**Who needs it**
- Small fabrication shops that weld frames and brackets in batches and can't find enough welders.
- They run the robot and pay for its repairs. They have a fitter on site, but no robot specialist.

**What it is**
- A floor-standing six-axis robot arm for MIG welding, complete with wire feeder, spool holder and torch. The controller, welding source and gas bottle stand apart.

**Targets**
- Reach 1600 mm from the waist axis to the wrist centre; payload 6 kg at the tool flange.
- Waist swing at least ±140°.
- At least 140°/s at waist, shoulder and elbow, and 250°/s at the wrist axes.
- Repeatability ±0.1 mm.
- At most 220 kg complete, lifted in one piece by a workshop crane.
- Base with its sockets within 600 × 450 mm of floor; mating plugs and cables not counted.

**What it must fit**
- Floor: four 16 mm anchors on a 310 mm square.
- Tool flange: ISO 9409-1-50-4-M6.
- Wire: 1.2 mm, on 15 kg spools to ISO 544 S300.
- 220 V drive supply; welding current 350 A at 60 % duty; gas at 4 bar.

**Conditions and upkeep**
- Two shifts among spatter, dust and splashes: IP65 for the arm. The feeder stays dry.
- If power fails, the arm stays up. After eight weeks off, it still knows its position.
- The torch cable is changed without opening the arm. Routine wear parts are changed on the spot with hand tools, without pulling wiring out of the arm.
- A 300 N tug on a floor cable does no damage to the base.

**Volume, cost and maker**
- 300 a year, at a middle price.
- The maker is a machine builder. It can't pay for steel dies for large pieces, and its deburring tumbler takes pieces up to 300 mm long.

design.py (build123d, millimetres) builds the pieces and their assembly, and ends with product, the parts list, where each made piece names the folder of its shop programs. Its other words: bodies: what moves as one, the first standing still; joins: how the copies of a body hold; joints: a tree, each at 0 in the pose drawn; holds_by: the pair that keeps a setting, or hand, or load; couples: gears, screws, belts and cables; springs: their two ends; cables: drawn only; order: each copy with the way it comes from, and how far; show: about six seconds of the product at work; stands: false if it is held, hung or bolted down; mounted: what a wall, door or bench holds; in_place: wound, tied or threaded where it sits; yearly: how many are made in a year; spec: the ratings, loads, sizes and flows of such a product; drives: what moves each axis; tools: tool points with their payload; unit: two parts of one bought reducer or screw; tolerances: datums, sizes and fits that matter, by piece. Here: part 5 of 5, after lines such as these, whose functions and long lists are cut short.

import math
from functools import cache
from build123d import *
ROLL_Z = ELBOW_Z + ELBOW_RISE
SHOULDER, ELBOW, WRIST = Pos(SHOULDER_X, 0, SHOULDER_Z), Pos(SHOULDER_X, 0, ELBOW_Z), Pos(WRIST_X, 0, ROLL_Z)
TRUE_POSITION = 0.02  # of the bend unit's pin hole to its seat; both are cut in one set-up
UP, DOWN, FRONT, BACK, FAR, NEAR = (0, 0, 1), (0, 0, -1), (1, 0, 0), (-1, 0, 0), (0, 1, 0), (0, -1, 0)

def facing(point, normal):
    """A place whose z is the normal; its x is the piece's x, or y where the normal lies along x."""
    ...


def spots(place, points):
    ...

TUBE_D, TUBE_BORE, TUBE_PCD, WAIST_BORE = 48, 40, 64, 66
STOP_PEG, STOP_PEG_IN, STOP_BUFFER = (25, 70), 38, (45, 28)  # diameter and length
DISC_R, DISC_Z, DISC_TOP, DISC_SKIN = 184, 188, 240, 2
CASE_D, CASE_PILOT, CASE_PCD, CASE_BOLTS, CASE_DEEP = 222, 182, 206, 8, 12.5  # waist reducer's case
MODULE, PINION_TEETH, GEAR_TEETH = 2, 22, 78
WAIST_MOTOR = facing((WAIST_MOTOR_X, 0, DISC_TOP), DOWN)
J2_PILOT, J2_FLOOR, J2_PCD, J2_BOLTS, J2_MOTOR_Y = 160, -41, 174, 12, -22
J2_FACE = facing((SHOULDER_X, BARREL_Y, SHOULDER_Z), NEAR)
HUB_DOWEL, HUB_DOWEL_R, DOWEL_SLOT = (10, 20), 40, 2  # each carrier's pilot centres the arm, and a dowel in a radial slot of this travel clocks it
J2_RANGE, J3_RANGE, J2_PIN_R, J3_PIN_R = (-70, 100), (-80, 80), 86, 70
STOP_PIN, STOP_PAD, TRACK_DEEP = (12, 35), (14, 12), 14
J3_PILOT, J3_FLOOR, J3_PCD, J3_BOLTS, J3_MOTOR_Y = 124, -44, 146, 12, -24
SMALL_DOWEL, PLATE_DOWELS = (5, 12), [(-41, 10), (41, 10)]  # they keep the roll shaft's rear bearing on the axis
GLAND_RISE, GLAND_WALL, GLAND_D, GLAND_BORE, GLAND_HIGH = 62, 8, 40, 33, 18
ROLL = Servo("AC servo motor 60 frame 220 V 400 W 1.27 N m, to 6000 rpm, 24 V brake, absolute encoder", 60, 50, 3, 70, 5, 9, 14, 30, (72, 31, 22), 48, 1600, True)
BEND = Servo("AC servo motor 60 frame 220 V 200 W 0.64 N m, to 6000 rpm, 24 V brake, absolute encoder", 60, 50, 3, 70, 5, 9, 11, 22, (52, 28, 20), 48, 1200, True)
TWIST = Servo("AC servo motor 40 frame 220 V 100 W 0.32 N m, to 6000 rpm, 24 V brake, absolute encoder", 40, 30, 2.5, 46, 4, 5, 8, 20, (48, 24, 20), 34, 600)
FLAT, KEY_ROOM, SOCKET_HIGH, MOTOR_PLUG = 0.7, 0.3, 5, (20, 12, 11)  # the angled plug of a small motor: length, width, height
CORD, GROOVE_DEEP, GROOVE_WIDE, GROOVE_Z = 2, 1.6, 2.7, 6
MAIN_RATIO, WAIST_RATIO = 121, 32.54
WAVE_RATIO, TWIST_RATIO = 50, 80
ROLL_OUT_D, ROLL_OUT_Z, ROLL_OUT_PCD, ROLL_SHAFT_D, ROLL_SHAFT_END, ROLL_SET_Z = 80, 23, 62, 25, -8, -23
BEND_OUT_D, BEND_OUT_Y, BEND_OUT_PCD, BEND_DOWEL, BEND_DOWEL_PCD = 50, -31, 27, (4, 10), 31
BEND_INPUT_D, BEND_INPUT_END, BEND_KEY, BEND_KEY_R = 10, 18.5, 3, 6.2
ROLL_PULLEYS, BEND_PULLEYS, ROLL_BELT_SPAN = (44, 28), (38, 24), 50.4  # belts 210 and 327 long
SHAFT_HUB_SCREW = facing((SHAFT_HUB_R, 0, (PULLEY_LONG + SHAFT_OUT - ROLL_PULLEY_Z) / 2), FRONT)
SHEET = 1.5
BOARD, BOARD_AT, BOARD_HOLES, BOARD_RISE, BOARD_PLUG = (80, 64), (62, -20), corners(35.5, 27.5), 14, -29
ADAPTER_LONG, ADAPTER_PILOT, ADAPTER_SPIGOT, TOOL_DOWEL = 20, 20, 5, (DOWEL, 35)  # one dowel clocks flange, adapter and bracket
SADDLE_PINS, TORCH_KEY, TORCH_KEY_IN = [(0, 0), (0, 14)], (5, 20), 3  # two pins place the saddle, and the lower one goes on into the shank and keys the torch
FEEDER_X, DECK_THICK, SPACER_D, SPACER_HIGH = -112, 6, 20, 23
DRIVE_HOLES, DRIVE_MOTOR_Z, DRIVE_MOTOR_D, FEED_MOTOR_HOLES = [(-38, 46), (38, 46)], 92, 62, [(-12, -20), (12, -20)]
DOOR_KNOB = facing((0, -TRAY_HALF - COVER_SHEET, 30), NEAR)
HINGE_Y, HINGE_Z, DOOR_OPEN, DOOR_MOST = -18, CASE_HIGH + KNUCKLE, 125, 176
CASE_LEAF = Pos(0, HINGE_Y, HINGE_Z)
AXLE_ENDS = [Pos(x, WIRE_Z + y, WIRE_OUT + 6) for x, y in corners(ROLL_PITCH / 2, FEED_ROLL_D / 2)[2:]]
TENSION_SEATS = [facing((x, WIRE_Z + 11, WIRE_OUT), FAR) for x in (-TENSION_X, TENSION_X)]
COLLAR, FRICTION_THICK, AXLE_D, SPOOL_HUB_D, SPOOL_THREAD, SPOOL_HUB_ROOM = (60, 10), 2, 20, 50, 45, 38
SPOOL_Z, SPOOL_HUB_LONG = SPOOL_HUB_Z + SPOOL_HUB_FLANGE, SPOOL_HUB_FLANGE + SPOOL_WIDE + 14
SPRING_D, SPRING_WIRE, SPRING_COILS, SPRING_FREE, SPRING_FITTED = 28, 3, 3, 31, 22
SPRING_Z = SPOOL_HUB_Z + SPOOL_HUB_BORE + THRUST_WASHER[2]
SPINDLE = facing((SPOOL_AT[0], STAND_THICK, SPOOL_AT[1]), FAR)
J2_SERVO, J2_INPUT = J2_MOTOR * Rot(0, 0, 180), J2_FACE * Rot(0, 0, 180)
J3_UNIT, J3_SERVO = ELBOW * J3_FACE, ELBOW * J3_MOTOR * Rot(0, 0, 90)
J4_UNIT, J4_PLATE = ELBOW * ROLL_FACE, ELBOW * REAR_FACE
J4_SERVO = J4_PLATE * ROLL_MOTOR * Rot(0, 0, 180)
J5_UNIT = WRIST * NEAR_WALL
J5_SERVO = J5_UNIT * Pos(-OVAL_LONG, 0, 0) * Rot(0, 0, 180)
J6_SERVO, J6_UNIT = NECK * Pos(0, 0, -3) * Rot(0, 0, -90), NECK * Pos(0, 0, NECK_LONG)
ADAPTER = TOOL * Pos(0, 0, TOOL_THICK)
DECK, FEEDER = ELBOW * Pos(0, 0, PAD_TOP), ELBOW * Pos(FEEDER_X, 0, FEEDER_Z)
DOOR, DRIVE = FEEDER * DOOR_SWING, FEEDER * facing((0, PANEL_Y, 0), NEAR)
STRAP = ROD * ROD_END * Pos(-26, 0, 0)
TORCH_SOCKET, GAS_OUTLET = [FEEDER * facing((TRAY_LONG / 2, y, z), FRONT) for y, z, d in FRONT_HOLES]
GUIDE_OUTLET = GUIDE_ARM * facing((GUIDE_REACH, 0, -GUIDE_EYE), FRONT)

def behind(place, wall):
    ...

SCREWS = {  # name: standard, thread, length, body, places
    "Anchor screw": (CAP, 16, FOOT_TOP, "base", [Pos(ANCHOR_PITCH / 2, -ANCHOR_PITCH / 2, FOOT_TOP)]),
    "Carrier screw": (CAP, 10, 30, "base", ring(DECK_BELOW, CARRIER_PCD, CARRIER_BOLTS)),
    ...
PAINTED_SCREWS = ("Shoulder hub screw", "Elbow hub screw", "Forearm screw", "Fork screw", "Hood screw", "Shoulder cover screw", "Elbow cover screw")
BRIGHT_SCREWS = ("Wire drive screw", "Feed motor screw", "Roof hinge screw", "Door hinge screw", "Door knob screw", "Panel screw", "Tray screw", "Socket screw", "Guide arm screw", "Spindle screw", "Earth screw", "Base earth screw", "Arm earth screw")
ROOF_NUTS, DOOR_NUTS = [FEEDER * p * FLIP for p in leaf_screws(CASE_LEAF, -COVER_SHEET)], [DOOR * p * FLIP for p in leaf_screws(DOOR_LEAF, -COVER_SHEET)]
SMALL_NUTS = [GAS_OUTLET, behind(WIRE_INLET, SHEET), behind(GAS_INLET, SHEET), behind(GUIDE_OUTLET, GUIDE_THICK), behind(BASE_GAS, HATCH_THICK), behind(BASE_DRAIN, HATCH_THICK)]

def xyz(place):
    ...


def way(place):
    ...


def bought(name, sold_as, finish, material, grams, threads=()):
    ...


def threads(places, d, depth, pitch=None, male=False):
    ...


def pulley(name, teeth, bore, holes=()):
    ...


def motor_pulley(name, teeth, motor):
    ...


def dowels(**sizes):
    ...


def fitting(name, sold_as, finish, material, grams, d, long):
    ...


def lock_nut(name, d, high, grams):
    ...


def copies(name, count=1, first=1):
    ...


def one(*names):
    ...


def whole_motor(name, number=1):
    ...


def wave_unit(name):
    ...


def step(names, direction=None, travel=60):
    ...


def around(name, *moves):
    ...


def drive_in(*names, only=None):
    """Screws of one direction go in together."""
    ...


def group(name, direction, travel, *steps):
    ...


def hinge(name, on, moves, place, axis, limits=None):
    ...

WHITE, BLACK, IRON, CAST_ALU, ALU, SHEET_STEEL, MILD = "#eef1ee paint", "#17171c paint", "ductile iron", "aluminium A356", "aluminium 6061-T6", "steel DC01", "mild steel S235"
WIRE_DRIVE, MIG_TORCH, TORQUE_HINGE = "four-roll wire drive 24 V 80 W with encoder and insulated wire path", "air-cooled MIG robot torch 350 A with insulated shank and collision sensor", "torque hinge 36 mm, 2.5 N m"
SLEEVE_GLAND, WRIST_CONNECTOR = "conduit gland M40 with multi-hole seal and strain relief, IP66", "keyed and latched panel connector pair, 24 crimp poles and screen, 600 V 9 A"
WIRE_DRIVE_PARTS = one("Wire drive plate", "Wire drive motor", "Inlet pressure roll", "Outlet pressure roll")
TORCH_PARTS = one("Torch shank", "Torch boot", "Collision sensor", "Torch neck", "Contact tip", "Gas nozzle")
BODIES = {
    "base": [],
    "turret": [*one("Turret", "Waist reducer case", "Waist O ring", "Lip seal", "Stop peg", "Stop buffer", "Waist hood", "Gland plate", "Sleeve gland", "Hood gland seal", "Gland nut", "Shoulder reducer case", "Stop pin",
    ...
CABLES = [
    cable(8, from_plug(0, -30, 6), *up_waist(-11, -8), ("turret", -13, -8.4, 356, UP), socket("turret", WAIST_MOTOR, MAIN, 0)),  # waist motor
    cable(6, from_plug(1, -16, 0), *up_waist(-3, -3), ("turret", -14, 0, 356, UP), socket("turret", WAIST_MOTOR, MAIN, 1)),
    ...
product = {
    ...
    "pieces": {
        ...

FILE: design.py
        **pulley("Roll shaft pulley", ROLL_PULLEYS[0], f"no flanges, D bore {ROLL_SHAFT_D}", threads([SHAFT_HUB_SCREW], 4, 7)), **motor_pulley("Roll motor pulley", ROLL_PULLEYS[1], ROLL),
        **pulley("Bend input pulley", BEND_PULLEYS[0], f"no flanges, bore {BEND_INPUT_D} with keyway"), **motor_pulley("Bend motor pulley", BEND_PULLEYS[1], BEND),
        **bought("Roll belt", "toothed belt HTD 210-3M-9", "black rubber", "rubber CR", 5), **bought("Bend belt", "toothed belt HTD 327-3M-9", "black rubber", "rubber CR", 8),
        "Roll bearing inner ring": {"bought": "BEARING 6805"}, "Roll bearing outer ring": {"bought": "BEARING 6805"},
        **bought("Wrist bearing inner ring", "sealed ball bearing 6807-2RS C3", "steel", "steel", 11), **bought("Wrist bearing outer ring", "sealed ball bearing 6807-2RS C3", "steel", "steel", 19),
        **{f"{name} O ring": {"bought": f"ORING {pilot - 2 * GROOVE_DEEP:g}x{CORD}"} for name, pilot in (("Waist", CASE_PILOT), ("Tube", TUBE_D), ("Shoulder", J2_PILOT), ("Elbow", J3_PILOT))},
        **bought("Lip seal", "radial shaft seal 48x62x8", "black rubber", "rubber FKM", 14),
        **bought("Harness clip", "rubber-lined cable clamp DIN 3016, 40x15", "zinc steel", "steel", 25),
        **bought("Hood grommet", "slit drop-in grommet 25x52, cables 8 and 6", "black rubber", "rubber NBR", 16), **bought("Turret grommet", "slit plug grommet 25, cables 8 and 6", "black rubber", "rubber NBR", 6),
        **bought("Wrist plug", WRIST_CONNECTOR, "white plastic", "PA6", 22), **bought("Wrist lead plug", WRIST_CONNECTOR, "white plastic", "PA6", 16),
        **bought("Motor plug", "keyed angled servo plug with locking ring, 6 poles, 250 V 9 A", "black plastic", "PA6", 6, threads([Pos()], TWIST.socket_d, SOCKET_HIGH, 1)),
        **bought("Power plug", "modular bulkhead plug size 24B, 400 V: 6 poles of 40 A, 12 of 16 A, 12 of 10 A and earth", "grey paint", "aluminium", 380),
        **bought("Signal plug", "bulkhead plug size 10B, 42 poles, 50 V 5 A", "grey paint", "aluminium", 230),
        "Standoff": {"bought": f"STANDOFF M3x{BOARD_RISE}"}, "Clinch nut": {"bought": "CLINCH M4"}, "Nut": {"bought": "ISO7040 M6"},
        **dowels(Dowel=TOOL_DOWEL, Hub_dowel=HUB_DOWEL, Small_dowel=SMALL_DOWEL, Torch_key=TORCH_KEY, Stop_peg=STOP_PEG),
        **bought("Stop pin", "hardened dowel pin ISO 8734 A {}x{}, m6".format(*STOP_PIN), "steel", "steel", 31),
        **bought("Bend dowel", "diamond locating pin {}x{}, hardened, shank m6, head g6".format(*BEND_DOWEL), "steel", "steel", 0.8),
        **bought("Stop buffer", "polyurethane buffer sleeve 45x25x28, 90 Shore A", "#c8902a plastic", "TPU", 37), **bought("Stop pad", "polyurethane buffer 14x12, 90 Shore A", "#c8902a plastic", "TPU", 2),
        **bought("Earth washer", "serrated lock washer DIN 6798 A 5.3", "zinc steel", "steel", 0.3),
        **bought("Drain nipple", "grease hose nipple M8", "brass", "brass", 12, threads([Pos()], 8, 8, male=True)), **fitting("Drain union", "bulkhead hose union M12 with blanking cap", "brass", "brass", 25, 12, 12),
        **fitting("Sleeve gland", SLEEVE_GLAND, "black plastic", "PA6", 45, GLAND_D, 17), **lock_nut("Gland nut", GLAND_D, 6, 26),
        **bought("Hood gland seal", SLEEVE_GLAND, "black rubber", "rubber NBR", 12), **bought("Elbow gland seal", SLEEVE_GLAND, "black rubber", "rubber NBR", 12),
        **fitting("Gas coupling", "gas hose quick coupling M12", "brass", "brass", 25, 12, 12),
        **fitting("Torch socket", "Euro torch socket 500 A", "black plastic", "brass", 180, 24, 16), **fitting("Welding socket", "welding cable socket 50-70, 400 A, with insulating boot", "black plastic", "brass", 110, 24, 16),
        **fitting("Control plug", "keyed circular bulkhead plug size 23, 12 poles, 160 V 8 A", "nickel", "brass", 75, 24, 16), **fitting("Conduit coupling", "wire conduit quick coupling with insulating liner", "nickel", "brass", 35, 12, 12),
        **fitting("Gas valve", "solenoid gas valve 24 V 6 W", "black plastic", "brass", 140, 12, 14), **lock_nut("Small lock nut", 12, 5, 6), **lock_nut("Large lock nut", 24, 6, 16),
        **bought("Tie mount", "screw-on cable tie mount", "white plastic", "PA6", 2),
        **bought("Insulator", "stand-off insulator 20x23, M6", "black plastic", "bakelite", 20, threads([Pos(0, 0, SPACER_HIGH), facing((0, 0, 0), DOWN)], 6, 10)),
        **bought("Fixed hinge leaf", TORQUE_HINGE, "stainless steel", "stainless steel", 20), **bought("Moving hinge leaf", TORQUE_HINGE, "stainless steel", "stainless steel", 16),
        **bought("Wire drive plate", WIRE_DRIVE, "aluminium", "aluminium", 520, threads(AXLE_ENDS, 6, 10) + threads(TENSION_SEATS, 6, 8)), **bought("Wire drive motor", WIRE_DRIVE, "black paint", "steel", 1200, threads(spots(Pos(), FEED_MOTOR_HOLES), 4, 9)),
        **bought("Inlet pressure roll", WIRE_DRIVE, "steel", "steel", 130), **bought("Outlet pressure roll", WIRE_DRIVE, "steel", "steel", 130), **bought("Feed roll", "feed roll 40 mm, V groove 1.2", "steel", "steel", 130),
        **bought("Roll knob", "fluted knob M6", "black plastic", "PA6", 12, threads([Pos()], 6, 8, male=True)),
        **bought("Tension knob", "sprung pressure knob M6", "dark grey plastic", "PA6", 25, threads([Pos()], 6, 7, male=True)),
        **bought("Torch shank", MIG_TORCH, "brass", "brass", 300), **bought("Torch boot", MIG_TORCH, "black plastic", "PA6", 60), **bought("Collision sensor", MIG_TORCH, "black plastic", "aluminium", 650),
        **bought("Torch neck", MIG_TORCH, "black plastic", "copper", 190), **bought("Contact tip", MIG_TORCH, "brass", "copper", 70), **bought("Gas nozzle", MIG_TORCH, "nickel", "copper", 50),
        **bought("Hose strap", "twin cable clip 12 and 40", "dark grey plastic", "PA6", 8),
        **bought("Door knob", "mushroom knob 20 mm, M4", "black plastic", "PA6", 6, threads([facing((0, 0, 0), DOWN)], 4, 9)),
        **bought("Wire spool", "wire spool S300", "clear", "PS", 780),  # drawn without its 15 kg of wire
        **bought("Spool hub", "insulating spool hub 50 mm with drive pin, for a 20 mm axle", "black plastic", "PA6-GF30", 260, threads([Pos(0, 0, SPOOL_HUB_LONG)], SPOOL_THREAD, 16, 2, True)),
        **bought("Spool knob", "fluted ring nut M45x2 for a spool hub", "black plastic", "PA6", 45, threads([Pos(0, 0, 16)], SPOOL_THREAD, 16, 2)),
        **bought("Friction washer", "friction washer 60x20.5x2, brake lining", "#6b5138 plastic", "phenolic laminate", 9),
        "Thrust washer": {"bought": "ISO7089 M20"}, **bought("Spring cap", "large washer DIN 440 for M8", "zinc steel", "steel", 13),
        **{name: {"bought": f"{standard} M{d}x{length}", **({"finish": WHITE} if name in PAINTED_SCREWS else {"finish": "zinc steel"} if name in BRIGHT_SCREWS else {})}
           for name, (standard, d, length, body, places) in SCREWS.items()},
        **bought("Anchor screw", "floor anchor screw with socket head, 16 mm", "blackened steel", "steel", 85),
    },
    "bodies": {body: members + [c for name, screw in SCREWS.items() if screw[3] == body for c in copies(name, len(screw[4]))] for body, members in BODIES.items()},
    "joins": [
        ["Lip seal-1", "Turret-1", "press"], ["Guide tube-1", "Roll hub-1", "glue"], ["Dowel-1", "Torch adapter-1", "press"], ["Turret grommet-1", "Turret-1", "snap"],
        ["Anchor screw-1", "Base-1", "rests"],  # it is screwed into the floor, which is not drawn
        ["Roll bearing inner ring-1", "Roll shaft-1", "press"], ["Wrist bearing outer ring-1", "Wrist body-1", "press"], ["Lead tube-1", "Wrist body-1", "press"],
        ["Stop peg-1", "Turret-1", "press"], ["Stop buffer-1", "Stop peg-1", "glue"], *[[c, "Lower arm-1", "glue"] for c in copies("Stop pad", 4)],
        *[[f"{pin}-{k}", f"{axis} reducer {part}-1", "press"] for k, axis in ((1, "Shoulder"), (2, "Elbow")) for pin, part in (("Stop pin", "case"), ("Hub dowel", "carrier"))],
        *[[c, host, "press"] for c, host in zip(copies("Small dowel", 4), one("Elbow housing", "Elbow housing", "Roll hub", "Torch bracket"))],
        ["Bend dowel-1", "Wrist body-1", "press"], ["Torch key-1", "Torch bracket-1", "press"],
        ["Torch shank-1", "Clamp cap-1", "clamp"], ["Hose strap-1", "Hose rod-1", "clamp"],
        *[[c, "Connector plate-1", "press"] for c in copies("Standoff", 4)],
        *[[c, f"Feeder {sheet}-1", "press"] for sheet, count, first in (("rear", 2, 1), ("front", 2, 3), ("roof", 4, 5), ("door", 4, 9), ("front", 1, 13)) for c in copies("Clinch nut", count, first)],
    ],
    "joints": [
        hinge("waist", "base", "turret", Pos(0, 0, DISC_Z - 20), UP, [-165, 165]),
        hinge("shoulder", "turret", "lower arm", J2_FACE, FAR, list(J2_RANGE)),
        hinge("elbow", "lower arm", "elbow", J3_UNIT, FAR, list(J3_RANGE)),  # with the shoulder behind -60 the controller ends it at 72, clear of the spool
        hinge("roll", "elbow", "forearm", J4_UNIT * Pos(0, 0, 14), FRONT, [-150, 150]),
        hinge("bend", "forearm", "wrist", WRIST, FAR, [-200, 20]),
        hinge("twist", "wrist", "flange", J6_UNIT * Pos(0, 0, 18), DOWN, [-360, 360]),
        hinge("waist input", "turret", "waist input", Pos(0, 0, DISC_Z - 20), UP),
        hinge("waist rotor", "turret", "waist rotor", WAIST_MOTOR, UP),
        hinge("shoulder rotor", "turret", "shoulder rotor", J2_SERVO, FAR),
        hinge("elbow rotor", "elbow", "elbow rotor", J3_SERVO, FAR),
        hinge("roll input", "elbow", "roll input", J4_PLATE, FRONT),
        hinge("roll rotor", "elbow", "roll rotor", J4_SERVO, FRONT),
        hinge("bend input", "forearm", "bend input", J5_UNIT, FAR),
        hinge("bend rotor", "forearm", "bend rotor", J5_SERVO, FAR),
        hinge("twist rotor", "wrist", "twist rotor", J6_SERVO, DOWN),
        {**hinge("spool", "turret", "spool", SPINDLE * Pos(0, 0, 60), FAR), "holds_by": one("Friction washer", "Spool hub")},
        {**hinge("door", "elbow", "door", FEEDER * CASE_LEAF, FRONT, [DOOR_OPEN - DOOR_MOST, DOOR_OPEN]), "holds_by": one("Fixed hinge leaf", "Moving hinge leaf")},
    ],
    "couples": [
        {"follows": "waist input", "drive": "waist", "ratio": -WAIST_RATIO, "between": one("Waist reducer input", "Waist reducer carrier"), "unit": True},
        {"follows": "waist rotor", "drive": "waist input", "ratio": -GEAR_TEETH / PINION_TEETH, "between": one("Waist pinion", "Centre gear")},
        {"follows": "shoulder rotor", "drive": "shoulder", "ratio": MAIN_RATIO, "between": one("Shoulder input gear", "Shoulder reducer carrier"), "unit": True},
        {"follows": "elbow rotor", "drive": "elbow", "ratio": -MAIN_RATIO, "between": one("Elbow input gear", "Elbow reducer carrier"), "unit": True},
        {"follows": "roll input", "drive": "roll", "ratio": -WAVE_RATIO, "between": one("Roll wave generator", "Roll flexspline"), "unit": True},
        {"follows": "roll rotor", "drive": "roll input", "between": one("Roll motor pulley", "Roll shaft pulley"), "belt": "Roll belt-1"},
        {"follows": "bend input", "drive": "bend", "ratio": -WAVE_RATIO, "between": one("Bend wave generator", "Bend flexspline"), "unit": True},
        {"follows": "bend rotor", "drive": "bend input", "between": one("Bend motor pulley", "Bend input pulley"), "belt": "Bend belt-1"},
        {"follows": "twist rotor", "drive": "twist", "ratio": -TWIST_RATIO, "between": one("Twist wave generator", "Twist flexspline"), "unit": True},
    ],
    "springs": [{"copy": "Brake spring-1", "from": ["turret", xyz(SPINDLE * Pos(0, 0, SPRING_Z))], "to": ["turret", xyz(SPINDLE * Pos(0, 0, SPRING_Z + SPRING_FITTED))]}],
    # Rated torque and top speed are two ends of a motor's curve: the main motors give rated torque to 2000 rpm, and their rated power above it.
    "drives": [  # rated within the reducers' limits; through them the motors could give 620, 650, 290, 70, 35 and 18 N m, and at full speed they run at 3130, 3230, 3730, 4320, 4750 and 5310 rpm
        {"joint": "waist", "by": one("Main motor stator", "Main motor rotor"), "rated": 490, "peak": 1225, "speed": 163, "brake": True},
        {"joint": "shoulder", "by": one("Main motor stator-2", "Main motor rotor-2"), "rated": 600, "peak": 1500, "speed": 160, "brake": True},
        {"joint": "elbow", "by": one("Elbow motor stator", "Elbow motor rotor"), "rated": 245, "peak": 610, "speed": 185, "brake": True},
        {"joint": "roll", "by": one("Roll motor stator", "Roll motor rotor"), "rated": 55, "peak": 127, "speed": 330, "brake": True},
        {"joint": "bend", "by": one("Bend motor stator", "Bend motor rotor"), "rated": 26, "peak": 44, "speed": 360, "brake": True},
        {"joint": "twist", "by": one("Twist motor stator", "Twist motor rotor"), "rated": 11, "peak": 30, "speed": 398, "brake": True},
    ],
    "tools": [{"on": "Tool flange-1", "at": xyz(ADAPTER), "payload_kg": 6}],
    "tolerances": {
        "Wrist body": {"datums": [[0, BEND_OUT_Y, BEND_OUT_D / 2 - 3], [0, BEND_OUT_Y - 2, BEND_OUT_D / 2]],
                       "features": [{"at": [0, BEND_OUT_Y + 2, BEND_DOWEL_PCD / 2], "size": "H7", "position": TRUE_POSITION}]},
    },
    "cables": CABLES,
    "order": [
        step("Base"),
        *group("turret", UP, 80,
               step("Turret"), step("Stop peg", DOWN, 45), step("Stop buffer", DOWN, 40),
               *group("waist reducer", DOWN, 60, step(one("Waist reducer case", "Waist reducer carrier", "Waist reducer input")), {"put": ["Waist O ring-1"], "in_place": "opened"},
                      step("Centre gear", UP), *drive_in("Centre gear screw")),
               *drive_in("Waist case screw", "Waist grease plug", "Shoulder outlet plug"), step("Lip seal", UP, 20), step("Turret grommet", BACK, 20)),
        *drive_in("Carrier screw"), *group("cable tube", DOWN, 260, step("Cable tube"), {"put": ["Tube O ring-1"], "in_place": "opened"}), *drive_in("Tube screw"), step("Drain nipple", DOWN, 20),
        *group("waist motor", UP, 60, step(whole_motor("Main")), step("Waist pinion", DOWN), *drive_in("Pinion set screw")),
        *drive_in("Waist motor screw"),
        *group("shoulder reducer", NEAR, 70, step(one("Shoulder reducer case", "Shoulder reducer carrier", "Shoulder input gear")), {"put": ["Shoulder O ring-1"], "in_place": "opened"},
               step(one("Stop pin", "Hub dowel"), NEAR, 30)),
        *drive_in("Shoulder case screw"), step(whole_motor("Main", 2), FAR, 150), *drive_in("Shoulder motor screw", "Shoulder input screw"),
        *group("lower arm", NEAR, 60, step("Lower arm"), step(copies("Stop pad", 4), FAR, 20)), *drive_in("Shoulder hub screw"), step("Earth washer-2", NEAR, 10), *drive_in("Arm earth screw"),
        *group("elbow", FAR, 80,
               step("Elbow housing"), step(copies("Small dowel", 2), BACK, 10), *drive_in("Elbow outlet plug"),
               *group("elbow reducer", NEAR, 50, step(one("Elbow reducer case", "Elbow reducer carrier", "Elbow input gear")), {"put": ["Elbow O ring-1"], "in_place": "opened"},
                      step(one("Stop pin-2", "Hub dowel-2"), NEAR, 30)),
               *drive_in("Elbow case screw"), step(whole_motor("Elbow"), FAR, 140), *drive_in("Elbow motor screw", "Elbow input screw"),
               *group("roll reducer", FRONT, 240, step("Roll shaft"), step(one("Roll bearing outer ring", "Roll bearing inner ring"), BACK, 35), step(wave_unit("Roll"), FRONT, 40), *drive_in("Roll shaft set screw", only=1)),
               *drive_in("Roll case screw"),
               *group("roll motor", BACK, 230, step(whole_motor("Roll")), step(copies("Motor plug", 2), FRONT, 15), step("Roll motor pulley", BACK, 30), *drive_in("Roll pulley set screw"),
                      step("Roll motor plate", BACK, 40), *drive_in("Roll motor screw"), step("Shaft guard", FRONT, 140), *drive_in("Guard screw"),
                      step(one("Wrist plug", "Wrist lead plug"), BACK, 30), *drive_in("Wrist plug screw")),
               *drive_in("Roll plate screw"), {"put": ["Roll belt-1"], "in_place": "wound"},  # both belts are endless, and are laid round the motor's pulley alone
               step("Roll shaft pulley", BACK, 30), *drive_in("Roll shaft set screw", only=2), step("Tail bridge", BACK, 30), *drive_in("Bridge screw"),
               *group("roll hub", FRONT, 280, step("Roll hub"), step("Guide tube", BACK, 40), step("Small dowel-3", FRONT, 10)),
               *drive_in("Roll hub screw")),
        *drive_in("Elbow hub screw", "Grease plug"),
        *group("forearm", FRONT, 30,
               step("Forearm"),
               *group("wrist body", FRONT, 110, step("Wrist body"), step("Bend dowel", NEAR, 15)), step(wave_unit("Bend"), NEAR, 60),
               *drive_in("Bend case screw", "Bend output screw", "Fork screw"), step("Lead tube", FAR, 50), step(one("Wrist bearing outer ring", "Wrist bearing inner ring"), FAR, 45),
               step("Trunnion", FAR, 50), step("Tie mount-5", FAR, 30), *drive_in("Trunnion screw", "Fork tie screw"),
               *group("bend motor", NEAR, 150, step(whole_motor("Bend")), step("Bend motor pulley", NEAR, 30), *drive_in("Bend pulley set screw"), step("Bend motor plate", NEAR, 30), *drive_in("Bend motor screw")),
               *drive_in("Bend plate screw"), step(copies("Motor plug", 2, 3), FAR, 25), {"put": ["Bend belt-1"], "in_place": "wound"}, step("Bend input pulley", NEAR, 30), *drive_in("Bend input screw"),
               *group("twist motor", DOWN, 110, step("Twist motor flange"), step(whole_motor("Twist"), UP, 30), *drive_in("Twist motor screw")), step(copies("Motor plug", 2, 5), UP, 45),
               step(wave_unit("Twist"), DOWN, 30), *drive_in("Twist case screw", "Twist input screw"), step("Tool flange", DOWN, 20), *drive_in("Tool flange screw")),
        *[around(f"Forearm screw-{k}", (25, 0, 0), (0, 2 * place.position.Y, 2 * (place.position.Z - ROLL_Z))) for k, place in enumerate(SCREWS["Forearm screw"][4], 1)],
        *group("connector plate", BACK, 50, step("Connector plate"), step(copies("Standoff", 4), BACK, 20), step("Battery board", FRONT, 20), *drive_in("Board screw"),
               step(one("Power plug", "Signal plug", "Drain union", "Control plug-2"), BACK, 30), *drive_in("Plug screw", "Earth screw"), step(one("Large lock nut-5", "Small lock nut-6", "Nut"), FRONT, 30),
               step(one("Welding socket-2", "Gas coupling-2"), BACK, 30), step(one("Large lock nut-4", "Small lock nut-5"), FRONT, 30), step("Connector gasket", FRONT, 40)),
        *drive_in("Connector plate screw"), step(one("Harness clip", "Earth washer"), DOWN, 130), *drive_in("Clip screw", "Base earth screw"), step("Floor cover", DOWN, 20), *drive_in("Floor cover screw"),
        *group("hood", UP, 190, step("Waist hood"), step("Hood grommet", DOWN, 60)),
        *group("gland plate", FAR, 30, step("Gland plate"), step(one("Sleeve gland", "Hood gland seal"), FAR, 30), step("Gland nut", NEAR, 20)),
        *drive_in("Hood screw", "Gland plate screw"), step("Shoulder cover", FAR, 100), *drive_in("Shoulder cover screw"),
        *group("hose flange", NEAR, 30, step("Hose flange"), step(one("Sleeve gland-2", "Elbow gland seal"), NEAR, 30), step("Gland nut-2", FAR, 20)),
        *drive_in("Hose flange screw"), step("Elbow cover", FAR, 100), *drive_in("Elbow cover screw"), step("Belt cover", BACK, 40), *drive_in("Belt cover screw"),
        step("Oval gasket", NEAR, 20), step("Oval cover", NEAR, 20), step("Oval gasket-2", FAR, 20), step("Oval cover-2", FAR, 20), *drive_in("Oval cover screw"),
        step("Wrist cap", UP, 20), *drive_in("Wrist cap screw"), step(copies("Tie mount", 4), NEAR, 20), *drive_in("Tie mount screw"),
        *group("torch adapter", DOWN, 20, step("Torch adapter"), step("Dowel", UP, 40)),
        *group("torch bracket", DOWN, 20, step("Torch bracket"), step(one("Small dowel-4", "Torch key"), FRONT, 15)), *drive_in("Torch bracket screw"),

        step("Clamp saddle", FRONT, 20), *drive_in("Saddle screw"), step(TORCH_PARTS, FRONT, 40), step("Clamp cap", FRONT, 30), *drive_in("Clamp screw"),
        *group("deck", UP, 30, step("Feeder deck"), step(copies("Insulator", 4), UP, 20), *drive_in("Spacer screw")),
        *drive_in("Deck screw"), step("Rod block", UP, 20), *drive_in("Rod block screw"), step("Hose rod", FRONT, 50), *drive_in("Rod set screw"), step("Hose strap", way(STRAP * Rot(0, 90, 0)), 40),
        *group("feeder rear", UP, 30, step("Feeder rear"), step(copies("Clinch nut", 2), NEAR, 10), step(one("Welding socket", "Control plug", "Conduit coupling", "Gas coupling"), BACK, 30),
               step([*copies("Large lock nut", 2, 2), *copies("Small lock nut", 2, 2)], FRONT, 20)),
        *group("feeder front", UP, 30, step("Feeder front"), step(copies("Clinch nut", 2, 3), NEAR, 10), step("Clinch nut-13", BACK, 10), step("Torch socket", FRONT, 60), *drive_in("Socket screw"), step("Large lock nut", BACK, 55)),
        step("Drive panel", UP, 220), *drive_in("Panel screw", "Tray screw"), around("Gas valve", (-16, 0, 0), (0, 0, 230)), step("Small lock nut", FRONT, 20),
        *group("wire drive", NEAR, 180, step(WIRE_DRIVE_PARTS), *drive_in("Feed motor screw")), *drive_in("Wire drive screw"), step(copies("Nut", 2, 2), FAR, 20),
        step(copies("Feed roll", 2), NEAR, 80), step(copies("Roll knob", 2), NEAR, 80), step(copies("Tension knob", 2), UP, 100),
        *group("roof", FAR, 160, step("Feeder roof"), step(copies("Clinch nut", 4, 5), DOWN, 10), step(one("Fixed hinge leaf", "Moving hinge leaf"), UP, 20), step(one("Fixed hinge leaf-2", "Moving hinge leaf-2"), UP, 20), *drive_in("Roof hinge screw"),
               *group("door", way(DOOR_NUTS[0]), 20, step("Feeder door"), step(copies("Clinch nut", 4, 9), way(DOOR_NUTS[0]), 10), step("Door knob", way(DOOR * DOOR_KNOB), 10), *drive_in("Door knob screw")),
               *drive_in("Door hinge screw")),
        *drive_in("Roof screw"),
        *group("spool stand", UP, 30, step("Spool stand"), step("Guide arm", NEAR, 100), *drive_in("Guide arm screw"), step(copies("Nut", 2, 4), FAR, 20),
               step("Conduit coupling-2", way(GUIDE_OUTLET), 20), step("Small lock nut-4", way(SMALL_NUTS[3]), 20)),
        *drive_in("Spool stand screw"), step("Spool spindle", FAR, 20), *drive_in("Spindle screw"),
        *[step(name, FAR, 130) for name in ("Friction washer", "Spool hub", "Thrust washer", "Brake spring", "Spring cap")], *drive_in("Brake screw"),
        step("Wire spool", FAR, 120), step("Spool knob", FAR, 30), *drive_in("Anchor screw"),
    ],
    "show": [
        {"move": {"door": DOOR_OPEN}, "seconds": 0.6},
        {"move": {"waist": -35, "shoulder": 25, "elbow": 5, "roll": 25, "bend": -45, "twist": -60}, "seconds": 1.4},
        {"move": {"waist": 35, "roll": -25, "twist": 60}, "seconds": 2.2, "steady": True},
        {"move": {"waist": 0, "shoulder": -20, "elbow": -15, "roll": 0, "bend": -110, "twist": 0}, "seconds": 1.2},
        {"move": {"shoulder": 0, "elbow": 0, "bend": 0}, "seconds": 1},
    ],
    "stands": False,
    "mounted": ["Base-1"],
    "spec": {
        "grams": 180000,
        "volts": 220,
        "ip": 65,  # the arm, not its feeder; covers, motor pilots and carriers without a drawn seal are bedded in liquid gasket
        "mates": [["Tool flange-1", "PCD 50"], ["Base-1", "holes 310"]],
        "flows": [{"of": "argon", "bar": 4, "in": xyz(behind(GAS_OUTLET, SHEET) * Pos(0, 0, 40)), "out": xyz(GAS_OUTLET * Pos(0, 0, 10)), "bore": 4}],  # the valve; hoses and torch carry the gas to it and on
    },
}
